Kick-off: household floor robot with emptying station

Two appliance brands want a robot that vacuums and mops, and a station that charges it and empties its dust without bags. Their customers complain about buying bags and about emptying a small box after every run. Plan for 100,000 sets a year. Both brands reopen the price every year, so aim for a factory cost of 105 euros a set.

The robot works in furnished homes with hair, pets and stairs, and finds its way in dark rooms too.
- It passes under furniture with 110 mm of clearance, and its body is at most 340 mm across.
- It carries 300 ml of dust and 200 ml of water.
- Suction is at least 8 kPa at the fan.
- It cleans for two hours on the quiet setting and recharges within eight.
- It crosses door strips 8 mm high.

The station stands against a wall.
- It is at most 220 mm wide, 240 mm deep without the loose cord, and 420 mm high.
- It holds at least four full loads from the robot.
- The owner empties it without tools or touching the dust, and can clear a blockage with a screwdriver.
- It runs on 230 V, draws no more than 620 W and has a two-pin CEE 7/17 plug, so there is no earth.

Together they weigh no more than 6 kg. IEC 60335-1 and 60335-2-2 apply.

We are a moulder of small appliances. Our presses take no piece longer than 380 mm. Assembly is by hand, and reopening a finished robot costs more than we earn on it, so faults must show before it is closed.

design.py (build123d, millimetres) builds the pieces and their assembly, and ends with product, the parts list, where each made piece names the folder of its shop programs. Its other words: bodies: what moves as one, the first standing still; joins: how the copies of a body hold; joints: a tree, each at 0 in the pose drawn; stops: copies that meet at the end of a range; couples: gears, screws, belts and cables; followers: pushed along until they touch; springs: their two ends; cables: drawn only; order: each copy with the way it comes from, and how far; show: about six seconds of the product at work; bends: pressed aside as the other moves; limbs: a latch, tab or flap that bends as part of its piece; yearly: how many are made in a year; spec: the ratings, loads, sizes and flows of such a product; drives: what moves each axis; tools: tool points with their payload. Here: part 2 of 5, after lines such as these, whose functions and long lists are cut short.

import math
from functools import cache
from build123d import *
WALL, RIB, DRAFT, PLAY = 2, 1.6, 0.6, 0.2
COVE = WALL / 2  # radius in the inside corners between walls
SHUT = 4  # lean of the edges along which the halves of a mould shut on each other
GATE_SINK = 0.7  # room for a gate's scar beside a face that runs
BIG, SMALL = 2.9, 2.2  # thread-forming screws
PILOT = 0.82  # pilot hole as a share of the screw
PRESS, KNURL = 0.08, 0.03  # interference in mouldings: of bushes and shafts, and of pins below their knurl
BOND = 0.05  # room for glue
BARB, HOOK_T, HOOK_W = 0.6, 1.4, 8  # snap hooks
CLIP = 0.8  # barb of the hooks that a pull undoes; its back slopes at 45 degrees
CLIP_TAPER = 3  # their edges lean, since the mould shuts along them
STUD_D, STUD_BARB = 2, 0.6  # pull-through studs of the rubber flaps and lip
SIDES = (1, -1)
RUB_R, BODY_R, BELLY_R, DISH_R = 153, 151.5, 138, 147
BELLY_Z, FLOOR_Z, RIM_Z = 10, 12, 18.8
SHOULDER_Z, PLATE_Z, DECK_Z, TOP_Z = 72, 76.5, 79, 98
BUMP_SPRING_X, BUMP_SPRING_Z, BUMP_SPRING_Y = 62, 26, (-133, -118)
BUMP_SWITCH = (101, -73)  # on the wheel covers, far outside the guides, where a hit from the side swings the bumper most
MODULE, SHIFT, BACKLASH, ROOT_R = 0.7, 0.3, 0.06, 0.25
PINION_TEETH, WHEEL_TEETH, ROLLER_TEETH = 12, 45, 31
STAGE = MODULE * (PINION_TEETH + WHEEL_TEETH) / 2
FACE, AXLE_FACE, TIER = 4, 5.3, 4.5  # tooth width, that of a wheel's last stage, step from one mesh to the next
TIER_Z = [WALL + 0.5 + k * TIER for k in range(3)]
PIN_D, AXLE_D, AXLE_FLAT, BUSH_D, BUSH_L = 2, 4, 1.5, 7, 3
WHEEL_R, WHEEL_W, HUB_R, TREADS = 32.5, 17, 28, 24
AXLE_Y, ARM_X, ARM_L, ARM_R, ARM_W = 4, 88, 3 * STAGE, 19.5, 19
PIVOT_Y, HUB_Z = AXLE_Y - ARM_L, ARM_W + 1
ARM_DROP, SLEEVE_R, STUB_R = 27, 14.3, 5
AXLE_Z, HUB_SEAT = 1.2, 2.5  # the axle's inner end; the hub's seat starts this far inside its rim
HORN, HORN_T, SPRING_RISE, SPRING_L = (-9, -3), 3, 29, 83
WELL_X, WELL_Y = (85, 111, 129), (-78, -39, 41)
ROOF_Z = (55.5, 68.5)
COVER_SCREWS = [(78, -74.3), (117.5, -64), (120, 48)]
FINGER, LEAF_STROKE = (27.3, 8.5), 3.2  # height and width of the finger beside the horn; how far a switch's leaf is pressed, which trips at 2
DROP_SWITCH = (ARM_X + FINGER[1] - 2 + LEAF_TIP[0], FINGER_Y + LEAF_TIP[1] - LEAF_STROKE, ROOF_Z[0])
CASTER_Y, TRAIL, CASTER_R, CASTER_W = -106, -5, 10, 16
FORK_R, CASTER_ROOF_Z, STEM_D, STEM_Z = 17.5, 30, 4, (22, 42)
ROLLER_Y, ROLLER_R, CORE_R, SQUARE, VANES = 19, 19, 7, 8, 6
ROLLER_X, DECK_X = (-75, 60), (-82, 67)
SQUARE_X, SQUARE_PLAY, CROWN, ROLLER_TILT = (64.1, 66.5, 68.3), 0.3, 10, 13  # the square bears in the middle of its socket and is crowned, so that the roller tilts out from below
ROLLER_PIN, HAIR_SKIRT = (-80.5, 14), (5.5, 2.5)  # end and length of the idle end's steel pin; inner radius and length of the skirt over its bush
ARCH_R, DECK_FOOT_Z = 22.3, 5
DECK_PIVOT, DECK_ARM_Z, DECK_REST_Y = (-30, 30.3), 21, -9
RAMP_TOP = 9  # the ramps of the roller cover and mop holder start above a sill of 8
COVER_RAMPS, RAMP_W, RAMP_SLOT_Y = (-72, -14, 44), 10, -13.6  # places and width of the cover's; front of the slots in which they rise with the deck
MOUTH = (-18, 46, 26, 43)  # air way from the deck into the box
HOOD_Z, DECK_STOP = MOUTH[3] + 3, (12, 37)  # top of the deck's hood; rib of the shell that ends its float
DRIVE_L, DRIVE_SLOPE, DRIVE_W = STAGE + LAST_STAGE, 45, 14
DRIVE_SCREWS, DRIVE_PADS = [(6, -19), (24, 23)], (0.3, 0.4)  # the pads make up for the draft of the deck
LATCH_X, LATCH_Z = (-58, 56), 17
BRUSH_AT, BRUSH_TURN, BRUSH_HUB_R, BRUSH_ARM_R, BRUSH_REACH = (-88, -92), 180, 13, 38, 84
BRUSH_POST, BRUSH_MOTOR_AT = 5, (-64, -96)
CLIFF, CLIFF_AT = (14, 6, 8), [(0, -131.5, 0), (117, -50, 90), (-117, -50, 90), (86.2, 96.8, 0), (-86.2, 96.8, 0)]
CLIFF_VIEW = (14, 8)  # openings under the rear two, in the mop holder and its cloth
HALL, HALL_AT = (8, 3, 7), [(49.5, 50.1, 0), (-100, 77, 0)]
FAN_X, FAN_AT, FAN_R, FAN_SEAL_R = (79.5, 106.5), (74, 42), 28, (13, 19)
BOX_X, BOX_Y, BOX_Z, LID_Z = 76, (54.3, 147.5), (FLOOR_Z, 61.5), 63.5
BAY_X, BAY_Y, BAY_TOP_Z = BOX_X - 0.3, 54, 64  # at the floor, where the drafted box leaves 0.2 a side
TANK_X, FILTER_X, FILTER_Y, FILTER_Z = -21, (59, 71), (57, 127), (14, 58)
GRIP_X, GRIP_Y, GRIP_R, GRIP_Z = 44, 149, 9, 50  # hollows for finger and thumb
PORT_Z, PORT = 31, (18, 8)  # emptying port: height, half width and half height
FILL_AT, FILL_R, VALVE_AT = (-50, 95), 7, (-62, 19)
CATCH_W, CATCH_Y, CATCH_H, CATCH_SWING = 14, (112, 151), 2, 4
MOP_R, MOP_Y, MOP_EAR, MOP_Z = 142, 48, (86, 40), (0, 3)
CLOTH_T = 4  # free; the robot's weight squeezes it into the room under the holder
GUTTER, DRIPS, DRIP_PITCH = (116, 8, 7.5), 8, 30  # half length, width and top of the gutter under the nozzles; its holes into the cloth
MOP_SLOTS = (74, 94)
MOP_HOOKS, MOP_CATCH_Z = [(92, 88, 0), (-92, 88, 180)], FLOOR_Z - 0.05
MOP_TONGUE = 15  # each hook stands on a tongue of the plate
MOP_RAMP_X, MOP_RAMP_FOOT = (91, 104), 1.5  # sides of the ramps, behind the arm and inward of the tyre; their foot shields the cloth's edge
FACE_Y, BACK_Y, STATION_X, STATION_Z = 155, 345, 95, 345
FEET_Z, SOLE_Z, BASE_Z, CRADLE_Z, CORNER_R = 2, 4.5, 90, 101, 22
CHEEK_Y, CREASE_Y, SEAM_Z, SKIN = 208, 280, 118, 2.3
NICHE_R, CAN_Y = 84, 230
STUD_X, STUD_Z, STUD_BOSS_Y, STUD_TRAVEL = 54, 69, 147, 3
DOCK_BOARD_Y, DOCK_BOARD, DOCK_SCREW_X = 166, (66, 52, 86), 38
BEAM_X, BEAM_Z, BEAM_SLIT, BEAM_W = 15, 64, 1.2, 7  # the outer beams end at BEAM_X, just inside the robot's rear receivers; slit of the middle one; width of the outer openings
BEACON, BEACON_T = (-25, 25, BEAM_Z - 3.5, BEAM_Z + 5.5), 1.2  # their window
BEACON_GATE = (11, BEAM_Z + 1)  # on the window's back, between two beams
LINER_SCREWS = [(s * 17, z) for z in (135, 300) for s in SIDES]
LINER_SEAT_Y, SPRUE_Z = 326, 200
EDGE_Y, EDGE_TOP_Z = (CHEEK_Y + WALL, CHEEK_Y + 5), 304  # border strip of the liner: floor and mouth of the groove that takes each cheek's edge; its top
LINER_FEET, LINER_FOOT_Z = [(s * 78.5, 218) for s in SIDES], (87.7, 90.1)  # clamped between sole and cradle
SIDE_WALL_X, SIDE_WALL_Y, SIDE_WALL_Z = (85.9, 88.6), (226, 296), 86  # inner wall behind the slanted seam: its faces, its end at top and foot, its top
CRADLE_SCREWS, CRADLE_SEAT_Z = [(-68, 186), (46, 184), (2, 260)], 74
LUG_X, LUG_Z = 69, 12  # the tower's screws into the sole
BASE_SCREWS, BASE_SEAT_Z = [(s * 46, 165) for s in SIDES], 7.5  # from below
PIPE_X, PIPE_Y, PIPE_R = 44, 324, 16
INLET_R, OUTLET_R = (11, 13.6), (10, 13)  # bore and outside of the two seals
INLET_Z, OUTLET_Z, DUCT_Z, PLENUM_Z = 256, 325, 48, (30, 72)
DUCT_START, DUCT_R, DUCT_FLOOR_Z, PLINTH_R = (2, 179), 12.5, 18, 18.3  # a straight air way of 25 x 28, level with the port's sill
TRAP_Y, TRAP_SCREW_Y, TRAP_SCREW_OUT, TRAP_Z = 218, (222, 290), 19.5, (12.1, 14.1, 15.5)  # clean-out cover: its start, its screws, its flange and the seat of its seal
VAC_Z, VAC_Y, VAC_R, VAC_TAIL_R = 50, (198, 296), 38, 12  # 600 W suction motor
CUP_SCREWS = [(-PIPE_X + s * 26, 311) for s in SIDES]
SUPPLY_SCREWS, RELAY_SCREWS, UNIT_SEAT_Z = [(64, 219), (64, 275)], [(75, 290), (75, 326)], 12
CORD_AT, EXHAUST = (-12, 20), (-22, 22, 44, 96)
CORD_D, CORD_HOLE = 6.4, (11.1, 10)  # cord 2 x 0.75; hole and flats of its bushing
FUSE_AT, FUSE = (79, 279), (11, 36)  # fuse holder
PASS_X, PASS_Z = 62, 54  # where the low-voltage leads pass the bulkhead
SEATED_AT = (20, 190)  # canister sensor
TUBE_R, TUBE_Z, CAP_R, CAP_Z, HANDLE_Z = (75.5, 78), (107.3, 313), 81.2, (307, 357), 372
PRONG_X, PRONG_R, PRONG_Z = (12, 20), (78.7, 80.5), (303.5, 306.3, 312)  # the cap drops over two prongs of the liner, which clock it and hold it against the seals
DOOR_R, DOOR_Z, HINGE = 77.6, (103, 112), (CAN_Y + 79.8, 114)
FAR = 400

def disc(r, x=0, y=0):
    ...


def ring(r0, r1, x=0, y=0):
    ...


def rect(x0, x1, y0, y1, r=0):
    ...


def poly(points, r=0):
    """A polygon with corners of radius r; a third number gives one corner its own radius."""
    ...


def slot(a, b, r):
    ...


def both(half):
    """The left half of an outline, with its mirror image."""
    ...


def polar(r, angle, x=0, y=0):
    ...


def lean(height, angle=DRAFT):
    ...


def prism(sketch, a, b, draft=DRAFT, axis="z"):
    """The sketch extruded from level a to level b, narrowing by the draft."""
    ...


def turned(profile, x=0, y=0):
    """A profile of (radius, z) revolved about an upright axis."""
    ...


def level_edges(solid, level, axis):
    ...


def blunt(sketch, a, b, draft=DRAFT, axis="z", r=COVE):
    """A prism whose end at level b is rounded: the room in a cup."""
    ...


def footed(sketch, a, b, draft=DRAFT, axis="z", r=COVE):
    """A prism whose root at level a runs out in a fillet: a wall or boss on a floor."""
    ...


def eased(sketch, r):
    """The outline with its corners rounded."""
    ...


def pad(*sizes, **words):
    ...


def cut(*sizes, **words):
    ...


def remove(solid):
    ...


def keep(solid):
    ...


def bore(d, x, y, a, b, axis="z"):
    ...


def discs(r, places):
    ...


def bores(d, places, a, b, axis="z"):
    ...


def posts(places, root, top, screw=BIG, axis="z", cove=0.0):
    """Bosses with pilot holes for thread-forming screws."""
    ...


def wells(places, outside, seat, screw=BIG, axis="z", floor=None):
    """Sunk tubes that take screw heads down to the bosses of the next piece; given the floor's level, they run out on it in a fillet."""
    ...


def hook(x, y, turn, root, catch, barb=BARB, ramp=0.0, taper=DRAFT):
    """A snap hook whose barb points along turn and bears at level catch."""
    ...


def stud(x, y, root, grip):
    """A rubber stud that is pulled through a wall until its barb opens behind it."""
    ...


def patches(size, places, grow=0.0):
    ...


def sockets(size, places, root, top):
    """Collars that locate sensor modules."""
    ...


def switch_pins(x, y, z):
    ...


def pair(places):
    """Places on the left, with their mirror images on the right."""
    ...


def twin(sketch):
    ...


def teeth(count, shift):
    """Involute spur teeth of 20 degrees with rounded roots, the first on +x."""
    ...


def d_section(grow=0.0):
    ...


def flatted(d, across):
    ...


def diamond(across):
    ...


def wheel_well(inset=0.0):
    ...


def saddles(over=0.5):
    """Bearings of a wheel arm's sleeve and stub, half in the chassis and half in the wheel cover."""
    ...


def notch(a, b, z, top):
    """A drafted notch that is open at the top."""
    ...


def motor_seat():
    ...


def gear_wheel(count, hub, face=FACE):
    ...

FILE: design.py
def make_axle_gear():
    low = 1 + BUSH_L + PLAY - TIER_Z[2]
    with BuildPart() as p:
        gear_wheel(WHEEL_TEETH, 3.5, AXLE_FACE)
        pad(disc(3.5), 0, low)
        bore(AXLE_D - PRESS, 0, 0, low, AXLE_FACE)
    return p.part


def make_hub():
    with BuildPart() as p:
        pad(disc(HUB_R + 0.1), 0, WHEEL_W)
        cut(disc(HUB_R - RIB), 0, WHEEL_W - WALL)
        pad(disc(4.2), WHEEL_W - WALL, HUB_SEAT)
        with PolarLocations(0, 6):
            pad(rect(3, HUB_R - 1, -0.65, 0.65), WHEEL_W - WALL, 7)
        cut(d_section(-PRESS / 2), 0, WHEEL_W, 0)
    return p.part


def make_tyre():
    with BuildPart() as p:
        pad(ring(HUB_R - 0.6, WHEEL_R), 0, WHEEL_W, 0)
        for row, z in enumerate((0, WHEEL_W)):
            with PolarLocations(0, TREADS, row * 180 / TREADS):
                cut(rect(WHEEL_R - 1.8, WHEEL_R + 1, -1.5, 1.5), z, WHEEL_W / 2, 0)
    return p.part


def wheel_arch(inset):
    (_, _, x2), (_, y1, y2), top = WELL_X, WELL_Y, ROOF_Z[1] - inset
    arch = prism(poly([(y1 + inset, 0), (y2 - inset, 0), (y2 - inset, ROOF_Z[0] - 2), (y2 - 18, top), (y1 + 18, top), (y1 + inset, ROOF_Z[0] - 2)]), 0, FAR, 0, "x")
    return prism(rect(ARM_X + ARM_W - WALL + inset, x2 - inset, -FAR, FAR), WHEEL_R, top) & arch


def wheel_room(inset):
    """The wheel cover's outside, or with an inset the room in it."""
    return prism(wheel_well(inset), WHEEL_R, ROOF_Z[1] - inset) & (wheel_arch(inset) + prism(rect(0, FAR, -FAR, FAR), 0, ROOF_Z[0] - inset, 0))


def coved_wheel_room():
    """The room in the wheel cover, with fillets under both roofs."""
    arch = wheel_arch(WALL)
    arch = arch.fillet(COVE, [e for e in arch.edges() if e.center().Z > ROOF_Z[0]])
    return blunt(wheel_well(WALL), WHEEL_R, ROOF_Z[0] - WALL) + (arch & prism(wheel_well(WALL), WHEEL_R, ROOF_Z[1]))


SPRING_AT = (ARM_X + HORN_T / 2, PIVOT_Y + HORN[1], WHEEL_R + SPRING_RISE)


def make_left_wheel_cover():
    stop = (HORN[1] + (ROOF_Z[0] - WHEEL_R) * math.sin(math.radians(ARM_DROP))) / math.cos(math.radians(ARM_DROP))
    with BuildPart() as p:
        add(wheel_room(0))
        fillet([e for e in level_edges(p.part, ROOF_Z[0], "z") if abs(e.center().X - (ARM_X + ARM_W - WALL)) < 0.5], COVE)
        for (x, y), (dx, dy) in zip(COVER_SCREWS, ((12, 0), (-12, 0), (0, -12))):
            pad(slot((x + dx, y + dy), (x, y), 3.6), WHEEL_R, WHEEL_R + WALL, 0)
            bore(BIG + 0.3, x, y, WHEEL_R, WHEEL_R + WALL)
        remove(coved_wheel_room())
        remove(saddles())
        cut(rect(ARM_X - 0.4, ARM_X + FINGER[1] + 0.6, PIVOT_Y + HORN[0] - 0.8, PIVOT_Y + stop), ROOF_Z[0] - WALL - COVE, ROOF_Z[0], 0)  # its end stops the drop
        pad(rect(ARM_X, ARM_X + ARM_W - WALL, AXLE_Y - 4, AXLE_Y - 2), ROOF_Z[0] - WALL, WHEEL_R + ARM_R, 0)  # the robot's weight rests here
        x, y, z = SPRING_AT
        pad(rect(x - 3.5, x + 3.5, y + SPRING_L - lean(z - ROOF_Z[0]), y + SPRING_L + 3), ROOF_Z[0], z + 3.5)
        cut(notch(x - 0.6, x + 0.6, z - 0.5, TOP_Z), y + SPRING_L - 1, y + SPRING_L + 4, 0, "y")  # takes the spring's hook
        switch_pins(*DROP_SWITCH)
        switch_pins(*BUMP_SWITCH, ROOF_Z[0])
    return p.part


def make_right_wheel_cover():
    with BuildPart() as p:
        add(mirror(make_left_wheel_cover(), Plane.YZ, mode=Mode.PRIVATE))
    return p.part


def fork_pin_hole():
    return prism(disc((PIN_D - KNURL) / 2, TRAIL, CASTER_R), -FORK_R, FORK_R, 0, "x")


def make_caster_fork():
    top = CASTER_ROOF_Z - 3
    with BuildPart() as p:
        add(turned([(FORK_R, 14), (FORK_R - 0.2, top - 1.5), (FORK_R - 1.7, top), (4, top), (4, CASTER_ROOF_Z), (0, CASTER_ROOF_Z), (0, STEM_Z[0] - 0.5), (4, STEM_Z[0] - 0.5), (4.1, top - WALL), (FORK_R - 1.8, top - WALL), (FORK_R - 1.6, 14)]))
        for s in SIDES:
            pad(rect(s * (CASTER_W / 2 + 0.1), s * (CASTER_W / 2 + 2.9), TRAIL - 5, TRAIL + 5), top - WALL, CASTER_R - 3.5)
        bore(STEM_D - PRESS, 0, 0, 0, CASTER_ROOF_Z)
        remove(fork_pin_hole())
    return p.part


ROLLER_GATE_X = 4.2


def make_caster_roller():
    half = CASTER_W / 2
    with BuildPart() as p:
        add(turned([(0, -half), (CASTER_R - 1.5, -half), (CASTER_R - 0.4, -half / 2), (CASTER_R, 0), (CASTER_R - 0.4, half / 2), (CASTER_R - 1.5, half), (0, half)]))
        for s in SIDES:
            cut(ring(3, CASTER_R - 3), s * half, s, 2)
        pad(slot((3, 0), (ROLLER_GATE_X, 0), 1.2), 1, half - GATE_SINK)  # takes the gate, back from the end that runs
        bore(PIN_D + PLAY, 0, 0, -half, half)
    return p.part


STEM_PROFILE = [(0, 0), (STEM_D / 2 - 0.4, 0), (STEM_D / 2, 0.7), (STEM_D / 2, STEM_Z[1] - STEM_Z[0]), (3.5, STEM_Z[1] - STEM_Z[0]), (3.5, STEM_Z[1] - STEM_Z[0] + 1.2), (3.1, STEM_Z[1] - STEM_Z[0] + 1.6), (0, STEM_Z[1] - STEM_Z[0] + 1.6)]


def make_caster_stem():
    with BuildPart() as p:
        add(turned(STEM_PROFILE))
    return p.part


def make_spring(outer, wire, length):
    with BuildPart() as p:
        pad(ring(outer / 2 - wire, outer / 2), 0, length, 0)
    return p.part


# Coil springs: outer diameter, wire, fitted length
WHEEL_SPRING, BUMPER_SPRING = (7, 0.8, SPRING_L), (6, 0.4, BUMP_SPRING_Y[1] - BUMP_SPRING_Y[0])

# Robot: brush deck. The drive lies along its own x, from the motor down to the roller.
DRIVE_MOTOR_AT = polar(DRIVE_L, 180 - DRIVE_SLOPE, ROLLER_Y, ROLLER_R)
DRIVE = Plane.YZ.location * Pos(*DRIVE_MOTOR_AT, DECK_X[1]) * Rot(0, 0, -DRIVE_SLOPE)
DRIVE_EARS = [tuple((DRIVE * Pos(x, y)).position)[1:] for x, y in DRIVE_SCREWS]
DRIVE_BOSS_X, JOURNAL_R, JOURNAL_L, CAP_HALF, CAP_FLANGE = 61, 7.5, 5.6, 6, (2.7, 4)


def deck_room(inset):
    r, foot = ARCH_R - inset, DECK_FOOT_Z
    section = disc(r - 0.2, ROLLER_Y, ROLLER_R) + poly([(ROLLER_Y - r, foot), (ROLLER_Y + r, foot), (ROLLER_Y + r - 0.2, ROLLER_R + 0.5), (ROLLER_Y - r + 0.2, ROLLER_R + 0.5)])
    arch = prism(section & rect(-FAR, FAR, foot, FAR), -FAR, FAR, 0, "x") & prism(rect(DECK_X[0] + inset, DECK_X[1] - inset, -FAR, FAR), foot, TOP_Z)
    return arch + prism(rect(MOUTH[0] - 2.4 + inset, MOUTH[1] + 2.4 - inset, ROLLER_Y - 4 + inset, ROLLER_Y + r + 0.1), foot, HOOD_Z - inset)


def mouth(a, b):
    return prism(rect(*MOUTH, 2), a, b, axis="y")


def drive_holes():
    return prism(discs(PILOT * SMALL / 2, DRIVE_EARS), DRIVE_BOSS_X - 0.1, DECK_X[1] + 1, 0, "x")


def deck_seats():
    """Notches in the deck's end walls, for the drive and for the roller's end cap."""
    r = JOURNAL_R + RIB + 0.15
    drive = disc(r, ROLLER_Y, ROLLER_R) + poly([(ROLLER_Y - r - 0.3, 0), (ROLLER_Y + r + 0.3, 0), (ROLLER_Y + r, ROLLER_R + 0.2), (ROLLER_Y - r, ROLLER_R + 0.2)])
    cap = rect(DECK_X[0] - 1, DECK_X[0] + 3, ROLLER_Y - CAP_HALF - 0.35, ROLLER_Y + CAP_HALF + 0.35)
    return [prism(drive, DECK_X[1] - 3, DECK_X[1] + 1, 0, "x"), prism(cap, DECK_FOOT_Z, ROLLER_R + CAP_HALF + 0.1)]


DECK_ARMS, DECK_BAR_X, GUSSET_Y = (DECK_X[0] + 0.1, DECK_X[1] - 2.7), WELL_X[0] - 0.3, ROLLER_Y - ARCH_R - 1


def make_brush_deck():
    y, z = DECK_PIVOT
    side = poly([(y, DECK_ARM_Z), (GUSSET_Y - lean(DECK_ARM_Z - DECK_FOOT_Z, SHUT), DECK_ARM_Z), (GUSSET_Y, DECK_FOOT_Z), (ROLLER_Y - 18, DECK_FOOT_Z), (ROLLER_Y - 18, z + 0.2), (y, z + 0.2)])
    bar = poly(both([(DECK_BAR_X - lean(z - DECK_ARM_Z, SHUT), DECK_ARM_Z), (DECK_BAR_X, z), (DECK_BAR_X - 0.1, z + 3)]))
    with BuildPart() as p:
        add(deck_room(0))
        for x in DECK_ARMS:
            add(prism(rect(x, x + 2.6, y - 1, ROLLER_Y - 18.1), DECK_FOOT_Z, z + 1) & prism(side, -FAR, FAR, 0, "x"))
        (front, _), (rear, high) = DRIVE_EARS  # bosses of the drive's screws
        add(prism(rect(DRIVE_BOSS_X, DECK_ARMS[1] + 2.6, front - 2.7, front + 2.7), DECK_FOOT_Z, z + 1) & prism(side, -FAR, FAR, 0, "x"))
        pad(rect(DRIVE_BOSS_X, DECK_X[1] - 0.3, rear - 2.6, rear + 2.6), 32, high + 3)
        add(prism(rect(-FAR, FAR, y - 2.1, y + 2.1), DECK_ARM_Z, z + 3) & prism(bar, -FAR, FAR, 0, "y"))
        pad(disc(1.95, y, z), -ARM_X + 0.7, ARM_X - 0.7, 0, "x")  # pivots
        for x in LATCH_X:
            pad(rect(x - 5, x + 5, ROLLER_Y - ARCH_R - 1.1, ROLLER_Y + ARCH_R + 1.1), DECK_FOOT_Z, LATCH_Z)
        remove(deck_room(1.8))
        remove(mouth(ROLLER_Y + ARCH_R + 1, ROLLER_Y + ARCH_R - 6))
        remove(drive_holes())
        remove(deck_seats())
    return p.part


def drive_outline(inset=0.0):
    r0, r1 = 14 - inset, 19 - inset
    with BuildSketch() as s:
        add([disc(r0), disc(r1, STAGE, 0), disc(r0, DRIVE_L, 0)])
        for x in (0, DRIVE_L):  # tangents to the large wheel's round
            angle = math.degrees(math.acos((r1 - r0) / (x - STAGE)))
            add(poly([polar(r0, angle, x), polar(r1, angle, STAGE), polar(r1, -angle, STAGE), polar(r0, -angle, x)]))
    return s.sketch


def drive_ears(r):
    return Sketch() + [slot((x + (STAGE - x) / 4, y * 0.75), (x, y), r) for x, y in DRIVE_SCREWS]


def make_drive_case():
    top = DRIVE_W - WALL
    with BuildPart() as p:
        pad(drive_outline(), 0, top)
        pad(drive_ears(SMALL + 0.4), 0, top)
        remove(blunt(drive_outline(1.9), top, WALL))
        motor_seat()
        pad(disc(2.6, STAGE, 0), WALL, TIER_Z[0] - PLAY, 0)
        bore(PIN_D - KNURL, STAGE, 0, 0, top)
        pad(disc(JOURNAL_R + RIB, DRIVE_L, 0), 0, 0.4 - JOURNAL_L)  # pilot in the deck, bearing of the roller gear
        cut(disc(JOURNAL_R + PLAY / 2, DRIVE_L, 0), WALL, -JOURNAL_L)
        for at, height in zip(DRIVE_SCREWS, DRIVE_PADS):
            pad(disc(SMALL + 0.2, *at), 0, -height, 0)
        for end in (-1, top):
            cut(discs(SMALL / 2 + 0.2, DRIVE_SCREWS), end, top / 2)
    return p.part


def make_drive_lid():
    low = DRIVE_W - WALL
    with BuildPart() as p:
        pad(drive_outline(0.1) + drive_ears(SMALL + 0.5), low, DRIVE_W, 0)
        pad(disc(2.6, STAGE, 0), low, TIER_Z[1] + FACE + PLAY, 0)
        pad(disc(1.5, DRIVE_L + JOURNAL_R, 0), low, TIER_Z[0] + FACE + PLAY)  # keeps the roller gear in
        bore(PIN_D + 0.05, STAGE, 0, 0, DRIVE_W)
        for x, y in DRIVE_SCREWS:
            bore(SMALL + 0.3, x, y, low, DRIVE_W)
    return p.part


def make_roller_gear():
    with BuildPart() as p:
        pad(teeth(ROLLER_TEETH, -SHIFT), 0, FACE, 0)
        pad(disc(JOURNAL_R + 1), 0, -0.3, 0)
        pad(disc(JOURNAL_R), 0, -TIER_Z[0] - JOURNAL_L)
        cut(rect(-SQUARE / 2, SQUARE / 2, -SQUARE / 2, SQUARE / 2), -TIER_Z[0] - JOURNAL_L, FACE, 0)
    return p.part


def square_core():
    return prism(disc(1.6), SQUARE_X[2], ROLLER_X[1] - 1.5, axis="x")


def idle_core():
    """The room inside the hair skirt, round a thrust boss, and the seat of the pin."""
    x0, (r, length), (end, pin) = ROLLER_X[0], HAIR_SKIRT, ROLLER_PIN
    seat = (AXLE_D - KNURL) / 2
    return Rot(0, 90, 0) * turned([(0, x0 - length), (r + 0.1, x0 - length), (r, x0), (3.3, x0), (3.2, x0 - 0.5), (seat, x0 - 0.5), (seat, end + pin + 0.5), (0, end + pin + 0.5)])


def make_roller_core():
    (x0, x1), (a, b, tip), square = ROLLER_X, SQUARE_X, diamond(SQUARE - SQUARE_PLAY)
    skirt, start = x0 - HAIR_SKIRT[1], sum(ROLLER_PIN) + 0.5
    with BuildPart() as p:
        add(Rot(0, 90, 0) * turned([(0, skirt), (CORE_R, skirt), (CORE_R, x1 - 0.5), (4.6, x1), (0, x1)]))
        pad(square, a, x1, CROWN, "x")
        pad(square, a, b, 0, "x")
        pad(square, b, tip, CROWN, "x")
        remove([square_core(), idle_core()])
        pitch = (x1 - start - WALL) / 8
        for s in SIDES:
            cut(rect(x0 + WALL, start, -4.4, 4.4, 1), s * CORE_R, s * 3.6, 1)
            with Locations(*[(start + k * pitch, 0) for k in range(8)]):
                cut(rect(WALL, pitch, -4.4, 4.4, 1), s * CORE_R, s, 1)
    return p.part


def make_roller_sleeve():
    """Six rubber vanes in a chevron, along z."""
    half = (ROLLER_X[1] - ROLLER_X[0]) / 2
    with BuildSketch() as section:
        Circle(CORE_R + 2.5)
        with PolarLocations(0, VANES):
            add(poly([(CORE_R, -1.1), (ROLLER_R, -0.6), (ROLLER_R, 0.6), (CORE_R, 1.1)]))
    with BuildPart() as p:
        add(Solid.extrude_linear_with_rotation(section.face(), (0, 0, 0), (0, 0, half), 25))
        mirror(about=Plane.XY)
        bore(2 * CORE_R - PLAY, 0, 0, -half, half)
    return p.part


def make_roller_cap():
    with BuildPart() as p:
        pad(rect(-CAP_HALF, CAP_HALF, DECK_FOOT_Z - ROLLER_R, CAP_HALF, 1), 0, CAP_FLANGE[0], 0)
        pad(rect(-CAP_HALF - 2, CAP_HALF + 2, DECK_FOOT_Z - ROLLER_R, CAP_HALF + 2, 1), *CAP_FLANGE, 0)
        pad(disc(BUSH_D / 2 + RIB), CAP_FLANGE[1], 6.5, 0)
        bore(BUSH_D - PRESS, 0, 0, 6.5 - BUSH_L, 6.5)
        bore(AXLE_D + 0.6, 0, 0, 0, 6.5)
    return p.part


COVER_Z, COVER_CATCH_Z, COVER_GAP = DECK_FOOT_Z - WALL, LATCH_Z - 0.1, 15
LIP_STUDS = [(sum(ROLLER_X) / 2 + 30 * k, ROLLER_Y + COVER_GAP + 3) for k in range(-2, 3)]
COVER_HOOKS = [(x, ROLLER_Y - s * (ARCH_R + 1.15), s * 90) for x in LATCH_X for s in SIDES]


def make_roller_cover():
    with BuildPart() as p:
        pad(rect(DECK_X[0], DECK_X[1] - 0.3, ROLLER_Y - ARCH_R - 3, ROLLER_Y + ARCH_R + 3, 3), COVER_Z, DECK_FOOT_Z, 0)
        cut(rect(ROLLER_X[0] - 0.6, ROLLER_X[1] + 0.6, ROLLER_Y - COVER_GAP, ROLLER_Y + COVER_GAP, 1), COVER_Z, DECK_FOOT_Z, 0)
        bores(STUD_D, LIP_STUDS, COVER_Z, DECK_FOOT_Z)
        y, rise, t = ROLLER_Y - ARCH_R - 3, RAMP_TOP - COVER_Z, WALL * math.sqrt(2)
        for x in COVER_RAMPS:  # these lift the deck on to a sill
            pad(poly([(y + 2, COVER_Z), (y, COVER_Z), (y - rise, RAMP_TOP), (y - rise + t, RAMP_TOP), (y + t - WALL, DECK_FOOT_Z), (y + 2, DECK_FOOT_Z)]), x - RAMP_W / 2, x + RAMP_W / 2, 0, "x")
        for at in COVER_HOOKS:
            cut(Pos(at[0], at[1]) * Rot(0, 0, at[2]) * rect(-lean(COVER_CATCH_Z - DECK_FOOT_Z), 1.6, -HOOK_W / 2, HOOK_W / 2), COVER_Z, DECK_FOOT_Z, 0)
            add(hook(*at, DECK_FOOT_Z, COVER_CATCH_Z, CLIP, CLIP, CLIP_TAPER))
    return p.part


def make_lip():
    """Rubber lip behind the roller: a blade down to the floor, on a flange under the cover."""
    y = ROLLER_Y + COVER_GAP
    with BuildPart() as p:
        pad(poly([(y + 0.1, 0), (y + 0.9, 0), (y + 1.2, COVER_Z - 1), (y + 6, COVER_Z - 1), (y + 6, COVER_Z), (y, COVER_Z)]), ROLLER_X[0] + 1, ROLLER_X[1] - 1, 0, "x")
        add([stud(*at, COVER_Z, WALL) for at in LIP_STUDS])
    return p.part


BOOT_Y, BOOT_FOLDS, BOOT_FOLD = (ROLLER_Y + ARCH_R + 1.1, BAY_Y - 3.6), 2, 3.5  # ends of the bellows, its folds and their depth
BOOT_ENDS, BOOT_FLANGE = (ROLLER_Y + ARCH_R - 0.5, BOX_Y[0] + 0.5), 5.5


def boot_outline(grow):
    x0, x1, z0, z1 = MOUTH
    return rect(x0 - grow, x1 + grow, z0 - grow, z1 + grow, 2 + grow)


def bellows(grow):
    (y0, y1), flanks = BOOT_Y, 2 * BOOT_FOLDS
    ribs = [Plane.XZ.offset(-y0 - k * (y1 - y0) / flanks) * boot_outline(grow + k % 2 * BOOT_FOLD).wire() for k in range(flanks + 1)]
    return Solid.make_loft(ribs, ruled=True)


def boot_room():
    (y0, y1), inside = BOOT_Y, boot_outline(0.5)
    return prism(inside, BOOT_ENDS[0], y0, 0, "y") + bellows(0.5) + prism(inside, y1, BOOT_ENDS[1], 0, "y")


def make_boot():
    """Bellows of 30 Shore A elastomer with 0.65 walls, from the deck's mouth to the box."""
    y0, y1 = BOOT_Y
    with BuildPart() as p:
        pad(boot_outline(2), BOOT_ENDS[0], y0, 0, "y")
        add(bellows(1.8))
        pad(boot_outline(BOOT_FLANGE), y1, BAY_Y - 2.3, 0, "y")
        pad(boot_outline(1.35), y1, BOOT_ENDS[1], 0, "y")  # a thin lip meets the box
        remove(boot_room())
    return p.part


BRUSH_Z, TUFT_SLOPE, TUFT_ROOT = (5, 9.4), 7, 10  # hub; droop of the arms; length that an arm grips


def brush_arm():
    return Pos(BRUSH_HUB_R - 1, 0, BRUSH_Z[0] + 2.4) * Rot(0, TUFT_SLOPE, 0)


def make_side_brush():
    length = BRUSH_ARM_R - BRUSH_HUB_R
    with BuildPart() as p:
        add(turned([(0, BRUSH_Z[0]), (BRUSH_HUB_R - 1, BRUSH_Z[0]), (BRUSH_HUB_R, BRUSH_Z[1]), (5, BRUSH_Z[1]), (4.9, 15), (0, 15)]))
        arm = prism(rect(0, length, -2.3, 2.3), 1.6, -1.6) - prism(rect(length - TUFT_ROOT, length + 1, -1.05, 1.05), -2, 0.5, 0)
        with PolarLocations(0, 3):
            add(brush_arm() * arm)
        cut(ring(5.2, BRUSH_HUB_R - 2.4), BRUSH_Z[1], BRUSH_Z[0] + WALL, 0)
        cut(rect(-BRUSH_POST / 2 - 0.1, BRUSH_POST / 2 + 0.1, -BRUSH_POST / 2 - 0.1, BRUSH_POST / 2 + 0.1), BRUSH_Z[0], 15, 0)
        cut(rect(-3.4, 3.4, -3.4, 3.4), BRUSH_Z[0], BRUSH_Z[0] + 2.5, 0)
    return p.part


# Robot: dust and water box, mop
def box_outline(inset=0.0):
    return rect(-BOX_X + inset, BOX_X - inset, BOX_Y[0] + inset, BOX_Y[1] - inset, 3 - min(inset, 2.5)) & disc(BODY_R - 0.2 - inset)


def box_mouth():
    holes = disc(3 + BOND, *VALVE_AT) + discs(STUD_D / 2, [(sum(MOUTH[:2]) / 2 + x, MOUTH[2] - FLAP_LAP + y) for x, y in flap_studs(*MOUTH_FLAP[:2])])
    return mouth(BOX_Y[0] - 1, BOX_Y[0] + 4) + prism(holes, BOX_Y[0] - 1, BOX_Y[0] + 4, 0, "y")


def box_port():
    holes = discs(STUD_D / 2, [(x, PORT_Z - PORT[1] - FLAP_LAP + y) for x, y in flap_studs(*PORT_FLAP[:2])])
    return prism(rect(-PORT[0], PORT[0], PORT_Z - PORT[1], PORT_Z + PORT[1], 4), BOX_Y[1] + 1, BOX_Y[1] - 4, axis="y") + prism(holes, BOX_Y[1] + 1, BOX_Y[1] - 4, 0, "y")


def box_outlet():
    return prism(disc(FAN_SEAL_R[0], *FAN_AT), BOX_X + 1, BOX_X - 4, axis="x")


def dust_room(inset=0.0):
    return box_outline(WALL + inset) & rect(TANK_X + 0.7 + inset, FAR, 0, FAR)


ROOM_R = COVE + 0.6  # upright corners of the two rooms, at the rim


def tank_room(inset=0.0):
    return box_outline(WALL + inset) & rect(-FAR, TANK_X - 0.7 - inset, 0, FAR)


def make_box():
    (low, top), x, (y0, y1), grips = BOX_Z, FILTER_X[0], FILTER_Y, pair([(GRIP_X, GRIP_Y)])
    with BuildPart() as p:
        pad(box_outline(), top, low)
        for room in (tank_room(), dust_room()):
            remove(blunt(eased(room - discs(GRIP_R + RIB, grips), ROOM_R), top, low + WALL))
            remove(blunt(eased(room, ROOM_R), top, GRIP_Z + WALL))  # over the hollows of the grips
        remove(prism(dust_room(), top, low + WALL) & prism(rect(x - 1, FILTER_X[1], 0, y1), low, top, 0))  # a square corner seats the filter
        pad(rect(x - 2.2, x, y0 - 1.5, y0 + 3), *FILTER_Z)  # rails press the filter on its seal
        rail = prism(rect(x - 2.2, x, y1 - 4, BOX_Y[1]) + rect(x, x + 3, y1 + 0.2, y1 + 2.4), *FILTER_Z)
        add(rail & prism(box_outline(1), top, low))
        roots = [(x - 2.2, y0), (x - 2.2, y1 + 11), (x, y1 + 10), (x, y1 + 2.4)]  # of the rails, where the filter doesn't lie
        fillet([p.edges().sort_by_distance((*at, sum(FILTER_Z) / 2))[0] for at in roots], RIB / 2)
        remove(blunt(discs(GRIP_R, grips), low, GRIP_Z))
        remove([box_mouth(), box_port(), box_outlet()])
    return p.part


def lid(x0, x1):
    pad(box_outline() & rect(x0, x1, 0, FAR), BOX_Z[1], LID_Z, 0)


def make_tank_lid():
    with BuildPart() as p:
        lid(-FAR, TANK_X - 0.1)
        pad(eased(tank_room(), ROOM_R) - tank_room(1.2), BOX_Z[1], BOX_Z[1] - 2, 0)
        pad(disc(FILL_R + 5, *FILL_AT), BOX_Z[1], BOX_Z[1] - 1.8, 0)
        cut(disc(FILL_R + 3.2, *FILL_AT), LID_Z, LID_Z - 1.8, 0)
        bore(2 * FILL_R, *FILL_AT, 0, LID_Z)
    return p.part


LID_GAP, FOAM = 2.2, 3.2  # room between the dust lid's lip and the box; the foam in it

def make_dust_lid():
    with BuildPart() as p:
        lid(TANK_X + 0.1, FAR)
        pad(dust_room(LID_GAP) - dust_room(LID_GAP + 1.3), BOX_Z[1], FILTER_Z[1] + 0.1)  # its lip also holds the filter down
    return p.part


def make_lid_seal():
    outline = offset(eased(dust_room(), ROOM_R), FOAM - LID_GAP)
    with BuildPart() as p:
        pad(outline - dust_room(LID_GAP), 0, 3, 0)
    return p.part


def make_box_filter_seal():
    """Between the filter's frame and the box's wall, round the outlet."""
    (y0, y1), (z0, z1) = FILTER_Y, FILTER_Z
    with BuildPart() as p:
        pad(rect(y0, y1, z0, z1, 1) - rect(y0 + 7, y1 - 7, z0 + 7, z1 - 7, 1) - disc(FAN_SEAL_R[0], *FAN_AT), 0, 4, 0)
    return p.part


def make_fill_plug():
    with BuildPart() as p:
        add(turned([(0, 0), (FILL_R + 3, 0), (FILL_R + 3, -1.6), (FILL_R + 0.3, -1.6), (FILL_R + 0.3, -5), (FILL_R - 0.6, -6), (FILL_R - 2, -6), (FILL_R - 2, -1.8), (0, -1.8)]))
        bore(0.8, 0, 0, 0, -2)  # lets air into the tank
    return p.part


FLAP_LAP, FLAP_STRIP, FLAP_HINGE = 3, 4.5, (1.4, 0.8)  # lap over the opening; strip with the studs; width and thickness of the hinge below it
PORT_FLAP, MOUTH_FLAP = (2 * PORT[0] + 2 * FLAP_LAP, 2 * PORT[1] + FLAP_LAP + FLAP_STRIP + 1, 2), (MOUTH[1] - MOUTH[0] + FLAP_LAP, MOUTH[3] - MOUTH[2] + 3 * FLAP_LAP, 1)


def flap_studs(width, height):
    return [(k * width / 3, height - 2) for k in (-1, 0, 1)]


def make_flap(width, height, thickness):
    """The emptying flap bears the full suction, so it is thick and has a thinned hinge."""
    root, (wide, thin) = height - FLAP_STRIP, FLAP_HINGE
    with BuildPart() as p:
        pad(rect(-width / 2, width / 2, 0, height, 3), 0, thickness, 0)
        if thickness > 2 * thin:
            cut(rect(-width, width, root - wide / 2, root + wide / 2), 0, thickness - thin, 0)
        add([stud(*at, thickness, WALL) for at in flap_studs(width, height)])
    return p.part


def mop_outline(inset=0.0):
    x, y = MOP_EAR
    return disc(MOP_R - inset) & poly(both([(x, MOP_Y + inset), (x, y + inset), (FAR, y + inset), (FAR, FAR)]))


def mop_ramp():
    """A ramp ahead of the holder's ear, as seen from the side."""
    y, z, foot, t = MOP_EAR[1], MOP_Z[1], MOP_RAMP_FOOT, WALL * math.sqrt(2)
    front, rise, top = y - 1.8, RAMP_TOP - foot, z + WALL
    return poly([(y + 1, z), (y - 0.2, z), (y - 0.2, foot), (front, foot), (front - rise, RAMP_TOP), (front - rise + t, RAMP_TOP), (front + t - top + foot, top), (y + 1, top)])


def make_mop_holder():
    z = MOP_Z[1]
    with BuildPart() as p:
        pad(mop_outline(), z, z + WALL, 0)
        half, wide, top = GUTTER
        rim = lambda i: disc(MOP_R - 8 - i) & rect(-FAR, FAR, MOP_Y + wide + i, FAR)
        pad(rim(0) - rim(1.4) - rect(-CATCH_W, CATCH_W, CATCH_Y[0], FAR), z + WALL, BELLY_Z)
        pad(rect(-half, half, MOP_Y + 0.5, MOP_Y + wide + 0.7) - rect(1.2 - half, half - 1.2, MOP_Y + 1.5, FAR), z + WALL, top, 1)
        bores(1.6, [(DRIP_PITCH * (k - (DRIPS - 1) / 2), MOP_Y + wide / 2 + 0.5) for k in range(DRIPS)], z, z + WALL)
        cut(rect(-CATCH_W + 3, CATCH_W - 3, MOP_R - 7, FAR, 2), z, z + WALL, 0)
        cut(patches(CLIFF_VIEW, CLIFF_AT[3:]), z, BELLY_Z + 1, 0)
        (x0, x1), ear = MOP_RAMP_X, MOP_EAR[1]
        for s in SIDES:
            pad(mop_ramp(), s * x0, s * x1, 0, "x")
            pad(rect(s * x0, s * x1, ear + 2, ear + 2 + RIB), z + WALL, BELLY_Z)  # props the ramp against the belly
        for s in SIDES:
            for y in MOP_SLOTS:
                cut(slot((s * 24, y), (s * 31, y), 2.5), z, z + WALL, 0)
        for at in MOP_HOOKS:
            gap = rect(-MOP_TONGUE, 1.4, -HOOK_W / 2 - 1.2, HOOK_W / 2 + 1.2) - rect(-FAR, -lean(MOP_CATCH_Z - z - WALL), -HOOK_W / 2, HOOK_W / 2)
            cut(Pos(at[0], at[1]) * Rot(0, 0, at[2]) * gap, z, z + WALL, 0)
            add(hook(*at, z + WALL, MOP_CATCH_Z, CLIP, CLIP, CLIP_TAPER))
        pad(ring(3.05, 3 + RIB, *HALL_AT[1][:2]), z + WALL, z + WALL + 3, 0)  # holds the magnet
    return p.part


def make_cloth():
    with BuildPart() as p:
        pad(mop_outline() - patches(CLIFF_VIEW, CLIFF_AT[3:]), 0, CLOTH_T, 0)
    return p.part


# Station: housing
def tower_edge(inset):
    x = STATION_X - inset
    return [(x + 0.1, CHEEK_Y - 10), (x - 1.2, CREASE_Y), (x - 7, BACK_Y - inset)]


def tower_plan(inset=0.0):
    *side, corner = tower_edge(inset)
    return poly(both([*side, (*corner, 17 - inset)]))


def tower_skin(inset=0.0):
    """The tower's outside, or with an inset the room in it; the roof falls to the rear."""
    top = STATION_Z - inset
    with BuildPart() as p:
        pad(tower_plan(inset), FEET_Z - inset, top + 5, 0)
        split(bisect_by=Plane((0, CREASE_Y, top), z_dir=(0, lean(1, 1), 1)), keep=Keep.BOTTOM)
        roof = p.faces().sort_by(Axis.Z)[-1]
        chamfer(roof.edges().sort_by(Axis.Y)[1:], 7 - 0.6 * inset)
    return p.part


def tower_side(inset=0.0, foot=True):
    """The cheeks' front edge as seen from the side."""
    y = CHEEK_Y + inset
    lower = [(CREASE_Y, FEET_Z), (y, BASE_Z)] if foot else [(y, FEET_Z)]
    return prism(poly([(FAR, FEET_Z), *lower, (y, 328 - inset, 24 - inset), (CREASE_Y + 20, 351 - inset), (FAR, 351 - inset)]), -FAR, FAR, 0, "x")


def niche(grow=0.0):
    r = NICHE_R + grow
    return disc(r, 0, CAN_Y) + poly(both([(r + lean(100, 1), CAN_Y - 101.5), (r - 0.013, CAN_Y + 1.5)]))


def before_cheeks():
    """As seen from the side, what the liner's border strip takes of each cheek."""
    y, top = EDGE_Y[1] + 0.1, EDGE_TOP_Z + 0.1
    return prism(poly([(0, BASE_Z - 10), (y, BASE_Z - 10), (y, top), (0, top + lean(y, SHUT))]), -FAR, FAR, 0, "x")


ROOF_TIP_X, ROOF_TIP_Y = 86, (270.5, 272.5)  # the flat roof and the liner under it lap here, and both end blunt


def make_tower():
    with BuildPart() as p:
        add(tower_skin())
        remove(tower_skin(SKIN))
        keep(tower_side())
        cut(niche(), BASE_Z, FAR, 0)
        cut(rect(-ROOF_TIP_X, ROOF_TIP_X, 0, ROOF_TIP_Y[0]), STATION_Z - 5, FAR, 0)
        for s in SIDES:  # seam round the sides
            cut(poly([(s * x, y) for x, y in [*tower_edge(0.5), (FAR, BACK_Y), (FAR, 0)]]), SEAM_Z, SEAM_Z + 1, 0)
            bore(BIG + 0.3, s * LUG_X, LUG_Z, BACK_Y, BACK_Y - SKIN, "y")
        x = STATION_X - SKIN / 2 - 0.15  # the cheeks end in a tongue
        remove(before_cheeks() - prism(rect(-x, x, EDGE_Y[0] + 0.1, FAR), 0, FAR, 0))
        wells(LINER_SCREWS, BACK_Y, LINER_SEAT_Y, axis="y", floor=BACK_Y - SKIN)
        x0, x1, z0, z1 = EXHAUST
        for z in range(z0, z1, 6):
            cut(slot((x0 + 2, z), (x1 - 2, z), 1.4), BACK_Y, BACK_Y - SKIN, 0, "y")
        cut(Pos(*CORD_AT) * flatted(*CORD_HOLE), BACK_Y, BACK_Y - SKIN, 0, "y")
    return p.part


SEALS = [(PIPE_X, INLET_Z, INLET_R), (-PIPE_X, OUTLET_Z, OUTLET_R)]


def prong_outline(foot):
    (x0, x1), top = PRONG_X, PRONG_Z[2]
    return twin(poly([(x0, foot), (x1, foot), (x1, top - 2.5), (x1 - 2.5, top), (x0 + 2.5, top), (x0, top - 2.5)]))


def prong_windows():
    y = CAN_Y + math.sqrt((PRONG_R[1] - 0.9) ** 2 - PRONG_X[1] ** 2)
    return prism(prong_outline(PRONG_Z[1] - 1), y, y + 15, -SHUT, "y") & prism(ring(PRONG_R[1] - 0.9, NICHE_R + 5, 0, CAN_Y), PRONG_Z[1], FAR, 0)


def make_liner():
    (r0, r1), (z0, z1, z2), (y0, y1) = PRONG_R, PRONG_Z, EDGE_Y
    with BuildPart() as p:
        add(tower_side(0, False))
        keep(tower_skin(SKIN + 0.1))
        cut(niche(), 0, FAR, 0)
        remove(tower_side(WALL, False) - prism(niche(WALL), 0, FAR, 0))
        cut(rect(-FAR, FAR, ROOF_TIP_Y[1], FAR) - niche(WALL), STATION_Z - 5, FAR, 0)
        cut(rect(-FAR, FAR, 0, FAR), 0, BASE_Z, 0)
        cut(rect(-FAR, FAR, CAN_Y + 25, FAR), 0, CRADLE_Z - 4, 0)
        posts(LINER_SCREWS, CAN_Y + NICHE_R + 0.3, LINER_SEAT_Y, axis="y")
        pad(disc(2.3, 0, SPRUE_Z), CAN_Y + NICHE_R + 1, LINER_SEAT_Y, -1.2, "y")  # stub of the sprue
        for x, z, (_, r) in SEALS:
            cut(disc(r, x, z), CAN_Y + NICHE_R, CAN_Y + 50, 0, "y")
        remove(prong_windows())
        prong = turned([(r0, z0), (NICHE_R + 0.5, z0), (NICHE_R + 0.5, z1), (r1, z1), (r1, z2 - 1.5), (r1 - 0.8, z2), (r0, z2)], 0, CAN_Y)
        add(prong & prism(prong_outline(z0), CAN_Y, FAR, 0, "y"))
        out, middle, inner = STATION_X - 0.05, STATION_X - SKIN / 2 - 0.05, STATION_X - SKIN - 0.2
        wall = NICHE_R + WALL + 0.3
        channel = [(inner - 1.3, y0, COVE), (wall, y0, COVE), (wall - 0.1, y1), (wall - 1, y1), (wall - 1, CHEEK_Y)]  # between the niche and the groove
        pad(twin(poly([(out, CHEEK_Y), (out - 0.08, y1), (middle + 0.05, y1), (middle, y0), (inner, y0), (inner - 0.05, y1), (inner - 1.2, y1), *channel])), BASE_Z, EDGE_TOP_Z, 0)
        for x, y in LINER_FEET:
            low, high = LINER_FOOT_Z
            pad(rect(x - math.copysign(7, x), x + math.copysign(10, x), low - 0.1, high + 0.1), CHEEK_Y, y + 8, axis="y")
            cut(slot((x, y), (x, y + 12), BIG / 2 + 0.15), low - 1, high + 1, 0)
    return p.part


def base_plan(inset=0.0, back=CREASE_Y):
    x = STATION_X - 3.3 - inset
    return poly(both([(x - 12 + inset / 4, FACE_Y + inset, CORNER_R - inset), (x, CHEEK_Y - 4, 0), (x + lean(back - CHEEK_Y), back)]))


def port_outline(grow):
    return rect(-PORT[0] - 6 - grow, PORT[0] + 6 + grow, PORT_Z - PORT[1] - 5 - grow, PORT_Z + PORT[1] + 5 + grow, 3 + grow)


def base_holes():
    return prism(discs(PILOT * BIG / 2, BASE_SCREWS), BASE_SEAT_Z - 1, BASE_SEAT_Z + 9, 0)


def base_side():
    """The base's corners as seen from the side."""
    return [(FACE_Y - 1, FEET_Z), (CREASE_Y - 2, FEET_Z + lean(CREASE_Y - FACE_Y)), (CHEEK_Y - 0.3, BASE_Z - 0.9), (FACE_Y - 1, BASE_Z - 0.3)]


def make_base():
    with BuildPart() as p:
        pad(base_plan() - base_plan(SKIN, FAR), FEET_Z, BASE_Z, 0)
        keep(prism(poly(base_side()), -FAR, FAR, 0, "x"))
        inside = FACE_Y + SKIN
        for s in SIDES:
            x = s * STUD_X
            pad(rect(x - 9, x + 9, STUD_Z - 10, STUD_Z + 11, 6), FACE_Y + 1, STUD_BOSS_Y, 2, "y")
            cut(rect(x - 7, x + 7, STUD_Z - 8, STUD_Z + 9, 4), inside, STUD_BOSS_Y + WALL, 2, "y")
            bore(7.3, x, STUD_Z, STUD_BOSS_Y, inside, "y")
        posts(pair([(DOCK_SCREW_X, STUD_Z)]), inside, DOCK_BOARD_Y, SMALL, "y")
        for x, y in BASE_SCREWS:
            pad(rect(x - 3, x + 3, BASE_SEAT_Z - lean(y - 3 - inside), BASE_SEAT_Z + 8), inside, y + 3, axis="y")
        remove(base_holes())
        cut(port_outline(1.5), FACE_Y, inside, 0, "y")
        cut(slot((-4, 83), (4, 83), 0.7), FACE_Y, inside, 0, "y")  # status lamp
        # Beacon: three openings behind one window, with a wall between each two beams
        x0, x1, z0, z1 = BEACON
        pad(rect(x0 - 2, x1 + 2, z0 - 2, z1 + 2, 4), inside, inside + 0.8, 0, "y")
        pad(twin(rect(BEAM_X / 2 - 0.7, BEAM_X / 2 + 0.7, z0 + 0.5, z1 + 0.5)), inside, DOCK_BOARD_Y - 0.4, axis="y")
        cut(rect(*BEACON, 2), FACE_Y, FACE_Y + BEACON_T, 0, "y")
        cut(disc(1.5, *BEACON_GATE), FACE_Y, FACE_Y + BEACON_T + GATE_SINK, 0, "y")
        cut(rect(-BEAM_SLIT / 2, BEAM_SLIT / 2, z0 + 1.5, z1 - 1.5) + twin(rect(BEAM_X, BEAM_X + BEAM_W, z0 + 1.5, z1 - 1.5)), FACE_Y, inside + 1, 0, "y")
    return p.part


def make_beacon_window():
    x0, x1, z0, z1 = BEACON
    with BuildPart() as p:
        pad(rect(x0 + 0.1, x1 - 0.1, z0 + 0.1, z1 - 0.1, 1.9), 0, BEACON_T, 0)
    return p.part


TAIL_Y = VAC_Y[0] + 4  # the bulkhead, half on the sole and half on the cradle: it carries the motor's tail, and shuts the mains room off from the board


def tail_wall(root, edge, half):
    wall = footed(rect(-half, half, TAIL_Y - 1.2, TAIL_Y + 1.2), root, edge)
    return wall - prism(disc(VAC_TAIL_R + 2.8, -PIPE_X, VAC_Z), TAIL_Y - 3, TAIL_Y + 3, 0, "y")


CRADLE_GATE_Y = CAN_Y + NICHE_R - GATE_SINK - 0.1  # a flat at the rear keeps the gate off the liner


def make_cradle():
    with BuildPart() as p:
        pad(base_plan(0, FAR), BASE_Z, CRADLE_Z, 32)
        remove(blunt(base_plan(2.4, FAR - 9), BASE_Z, CRADLE_Z - WALL, 32))
        keep(prism(rect(-FAR, FAR, 0, CHEEK_Y - 0.3) + disc(NICHE_R - 0.3, 0, CAN_Y), BASE_Z, CRADLE_Z, 0))
        cut(rect(-FAR, FAR, CRADLE_GATE_Y, FAR), BASE_Z, CRADLE_Z, 0)
        pad(ring(63.5, 65.5, 0, CAN_Y), CRADLE_Z, DOOR_Z[0] - 0.3, 0)  # centres the canister
        posts(CRADLE_SCREWS, CRADLE_Z - WALL, CRADLE_SEAT_Z, cove=COVE)
        posts(LINER_FEET, CRADLE_Z - WALL, LINER_FOOT_Z[1])
        add(tail_wall(CRADLE_Z - WALL, VAC_Z, SIDE_WALL_X[0] - 1.4))
        cut(notch(PASS_X - 4.5, PASS_X + 4.5, PASS_Z + 2.5, VAC_Z - 1), TAIL_Y - 2, TAIL_Y + 2, 0, "y")
        sockets(HALL, [(*SEATED_AT, 0)], CRADLE_Z - WALL, CRADLE_Z - WALL - 3)
    return p.part


def sole_holes():
    return prism(discs(PILOT * BIG / 2, pair([(LUG_X, LUG_Z)])), BACK_Y, BACK_Y - 12, 0, "y")


def on_duct(y, out=0.0):
    """The point of the floor duct's middle line at that y, or so far beside it."""
    angle = math.degrees(math.atan2(PIPE_Y - DUCT_START[1], PIPE_X - DUCT_START[0]))
    return polar(out, angle - 90, DUCT_START[0] + lean(y - DUCT_START[1], 90 - angle), y)


TRAP_SCREWS = [on_duct(y, s * TRAP_SCREW_OUT) for y in TRAP_SCREW_Y for s in SIDES]
DUCT_MOUTH_Y = FACE_Y + SKIN + 2.1


def duct_plan(grow, front=DUCT_MOUTH_Y):
    """The air way, grown by so much: a funnel from the port, then a straight run to the riser."""
    mouth_x, (x, y) = PORT[0] + 9 + grow, on_duct(198)
    funnel = poly([(-mouth_x, front), (mouth_x, front), (mouth_x, 166 + grow / 3), (x + 10 + grow, y), (x - 10 - grow, y), (-mouth_x, 166 + grow / 3)])
    return funnel + slot(DUCT_START, (PIPE_X, PIPE_Y), DUCT_R + grow)


def trap_plan(r):
    return slot(on_duct(TRAP_Y), (PIPE_X, PIPE_Y), r)


def trap_ears(r):
    return Sketch() + [slot(*TRAP_SCREWS[k : k + 2], r) for k in (0, 2)]


def side_walls():
    (x0, x1), (top, foot) = SIDE_WALL_X, SIDE_WALL_Y
    side = poly([(0, SOLE_Z), (foot, SOLE_Z), (top, SIDE_WALL_Z), (0, SIDE_WALL_Z)])
    walls = footed(twin(rect(x0, x1, TAIL_Y + 0.5, foot + 1)), SOLE_Z, SIDE_WALL_Z, 0.5)
    return walls & prism(side, -FAR, FAR, 0, "x") & prism(rect(-x1, x1, 0, FAR), 0, FAR, 0)


def make_sole():
    with BuildPart() as p:
        pad(base_plan(SKIN + PLAY) + (tower_plan(SKIN + PLAY) & rect(-FAR, FAR, CREASE_Y - 1, FAR)), FEET_Z, SOLE_Z, 0)
        keep(prism(tower_plan(SKIN + PLAY) + rect(-FAR, FAR, 0, CHEEK_Y), FEET_Z, SOLE_Z, 0))
        pad(twin(rect(LUG_X - 3.1, LUG_X + 3.1, BACK_Y - 11, BACK_Y - SKIN - PLAY)), SOLE_Z, LUG_Z + 3)
        remove(sole_holes())
        add([side_walls(), tail_wall(SOLE_Z, VAC_Z, SIDE_WALL_X[0] + 1.5)])
        # Plinth under the floor duct; its recess takes the clean-out cover
        grow = PLINTH_R - DUCT_R
        cut(duct_plan(WALL + PLAY), DUCT_FLOOR_Z, VAC_Z + 1, -DRAFT)
        plinth = footed(duct_plan(grow) + trap_ears(7), SOLE_Z, DUCT_FLOOR_Z)
        add(plinth & prism(rect(-FAR, FAR, DUCT_MOUTH_Y - 0.1, BACK_Y - SKIN - PLAY - 0.1), 0, FAR, 0))  # no fillet under the duct's seal or past the rear edge
        wells(CRADLE_SCREWS, FEET_Z, CRADLE_SEAT_Z, floor=SOLE_Z)
        remove(blunt(duct_plan(grow - WALL, DUCT_MOUTH_Y + WALL) + trap_ears(7 - WALL), FEET_Z, TRAP_Z[2], r=RIB / 2))
        cut(trap_plan(DUCT_R) + discs(BIG / 2 + 0.15, TRAP_SCREWS), TRAP_Z[2], DUCT_FLOOR_Z, 0)
        wells(LINER_FEET, FEET_Z, LINER_FOOT_Z[0], floor=SOLE_Z)
        wells(BASE_SCREWS, FEET_Z, BASE_SEAT_Z)
        posts(SUPPLY_SCREWS + RELAY_SCREWS, SOLE_Z, UNIT_SEAT_Z, cove=COVE)
        posts(CUP_SCREWS, SOLE_Z, PLENUM_Z[0], cove=COVE)
        pad(ring(FUSE[0] / 2 + BOND, FUSE[0] / 2 + RIB, *FUSE_AT), SOLE_Z, SOLE_Z + 4, 0)
    return p.part


# Station: air ways
def duct_outside():
    return duct_plan(WALL) + disc(PIPE_R + 0.3, PIPE_X, PIPE_Y)


def make_floor_duct():
    with BuildPart() as p:
        pad(duct_outside(), DUCT_FLOOR_Z, DUCT_Z)
        pad(trap_ears(BIG + 0.1), DUCT_FLOOR_Z, DUCT_FLOOR_Z + 8)
        bores(PILOT * BIG, TRAP_SCREWS, DUCT_FLOOR_Z, DUCT_FLOOR_Z + 8)
        pad(disc(PIPE_R - WALL - 0.1, PIPE_X, PIPE_Y), DUCT_Z, DUCT_Z + 7)
        remove(blunt(duct_plan(0, FACE_Y) + disc(PIPE_R + 0.3 - WALL, PIPE_X, PIPE_Y), DUCT_FLOOR_Z, DUCT_Z - WALL))
        cut(disc(PIPE_R - WALL - RIB, PIPE_X, PIPE_Y), DUCT_Z - WALL, DUCT_Z + 7)
    return p.part


def make_trap_cover():
    """The duct's floor, which comes off from below. Its end sweeps up to turn the dirt into the riser."""
    low, high, seat = TRAP_Z

    def floor(inset):
        z = DUCT_FLOOR_Z - inset
        side = poly([(0, 0), (0, z), (PIPE_Y - 8 + inset / 2, z, 24 + inset), (PIPE_Y + 14 + inset / 2, z + 22), (FAR, z + 22), (FAR, 0)])
        return prism(trap_plan(DUCT_R - 0.15 - inset), low, DUCT_Z) & prism(side, -FAR, FAR, 0, "x")

    with BuildPart() as p:
        pad(trap_plan(PLINTH_R - WALL - 0.4) + trap_ears(4.6), low, high, 0)
        cut(rect(-FAR, FAR, PIPE_Y + PLINTH_R - WALL - GATE_SINK, FAR), low, high, 0)  # a flat keeps the gate off the sole
        pad(discs(2.8, TRAP_SCREWS), high, seat, 0)  # these set the seal's squeeze
        add(floor(0))
        remove(floor(WALL))
        bores(BIG + 0.3, TRAP_SCREWS, low, seat)
    return p.part


def make_trap_seal():
    with BuildPart() as p:
        pad(trap_plan(DUCT_R + 3.3) - trap_plan(DUCT_R + 0.2), 0, 2, 0)
    return p.part


def pipe_window(x, foot, z, radii):
    return prism(disc(radii[0], x, z), PIPE_Y - PIPE_R - 1, PIPE_Y - 4, axis="y")


def pipe_skin(x, foot, z, radii, inset=0.0):
    """The pipe's outside, or with an inset its bore; a mitre at the top turns the air into the window."""
    top, y = z + radii[1] + WALL - inset, PIPE_Y - 3 - 0.4 * inset
    return prism(disc(PIPE_R - inset, x, PIPE_Y), foot, top + 1) & prism(poly([(0, 0), (0, top), (y, top), (y + 30, top - 30), (y + 30, 0)]), -FAR, FAR, 0, "x")


def make_pipe(*pipe):
    with BuildPart() as p:
        add(pipe_skin(*pipe))
        remove(pipe_skin(*pipe, WALL))
        remove(pipe_window(*pipe))
    return p.part


RISER, RETURN = (PIPE_X, DUCT_Z, INLET_Z, INLET_R), (-PIPE_X, PLENUM_Z[1] - 2.5, OUTLET_Z, OUTLET_R)


def tube_radius(z):
    return TUBE_R[0] + (TUBE_R[1] - TUBE_R[0]) * (z - TUBE_Z[0]) / (TUBE_Z[1] - TUBE_Z[0])


def make_seal(pipe, canister_r):
    """Soft sleeve through the liner, from a pipe's window to the canister's."""
    x, foot, z, (r0, r1) = pipe
    with BuildPart() as p:
        pad(ring(r0, r1 + 0.1, x, z), CAN_Y + 40, PIPE_Y - 6, 0, "y")
        remove(pipe_skin(*pipe))
        cut(disc(canister_r - 0.6, 0, CAN_Y), 0, FAR, 0)
        remove(prism(disc(r1 - 0.7, x, z), CAN_Y, PIPE_Y, 0, "y") & prism(disc(canister_r + 3.4, 0, CAN_Y), 0, FAR, 0))  # a thin lip meets the canister
    return p.part


CUP_Y, MOUNT_T = (282, 301), 3


def cup_window():
    return prism(disc(PIPE_R + 0.05, -PIPE_X, PIPE_Y), PLENUM_Z[1] + 1, PLENUM_Z[1] - 4, 0)


def make_motor_cup():
    x, (y0, y1), (z0, z1), r = -PIPE_X, CUP_Y, PLENUM_Z, VAC_R + MOUNT_T - 0.3
    with BuildPart() as p:
        pad(disc(r + WALL, x, VAC_Z), y0, y1, axis="y")
        add(footed(rect(x - 20, x + 20, z0, z1, 3), y1, BACK_Y - SKIN - 0.3, axis="y"))
        add(footed(rect(x - 31, x + 31, z0, z0 + 2.4), y1, CUP_SCREWS[0][1] + 5, axis="y"))
        remove(blunt(disc(r, x, VAC_Z), y0, y1 - WALL, axis="y"))
        remove(blunt(rect(x - 18, x + 18, z0 + WALL, z1 - WALL, COVE + 0.6), y1 - WALL, BACK_Y - SKIN - 0.3 - WALL, axis="y"))
        for u, y in CUP_SCREWS:
            cut(slot((u, y), (u, y + 9), BIG / 2 + 0.15), z0 - 1, z0 + 3, 0)
        remove(cup_window())
    return p.part


def make_mount(r, hole, depth):
    """Rubber cup over an end of the suction motor, 2 % under size."""
    with BuildPart() as p:
        add(turned([(hole, 0), (r + MOUNT_T, 0, COVE), (r + MOUNT_T, depth), (0.98 * r, depth), (0.98 * r, MOUNT_T), (hole, MOUNT_T)]))
    return p.part


NOSE_MOUNT, TAIL_MOUNT = (VAC_R, 18, 16), (VAC_TAIL_R, 5, 11)


LIP_Y, LIP_FLARE = (BOX_Y[1] - 1.5, FACE_Y - 4), 25  # a thin flared end, which the robot can fold back


def make_port_lip():
    (tip, root), inside = LIP_Y, FACE_Y + SKIN
    with BuildPart() as p:
        pad(port_outline(1.6), root, inside + 1.5, 0, "y")
        pad(port_outline(4), FACE_Y - 2, FACE_Y, 0, "y")
        cut(port_outline(0), root, FAR, 0, "y")
        flare = lean(root - tip, LIP_FLARE)
        add(prism(port_outline(flare + 1), tip, root, LIP_FLARE, "y") - prism(port_outline(flare), tip, root, LIP_FLARE, "y"))
    return p.part


DUCT_SEAL_T = 3.5


def make_duct_seal():
    """Between the docking face and the mouth of the floor duct."""
    with BuildPart() as p:
        pad(rect(-31, 31, SOLE_Z - 0.3, DUCT_Z + 3, 1) - port_outline(1.6), 0, DUCT_SEAL_T, 0)
    return p.part


STUD_TIP_Y, COLLAR = 140, (STUD_BOSS_Y + WALL, STUD_BOSS_Y + WALL + 1.5)
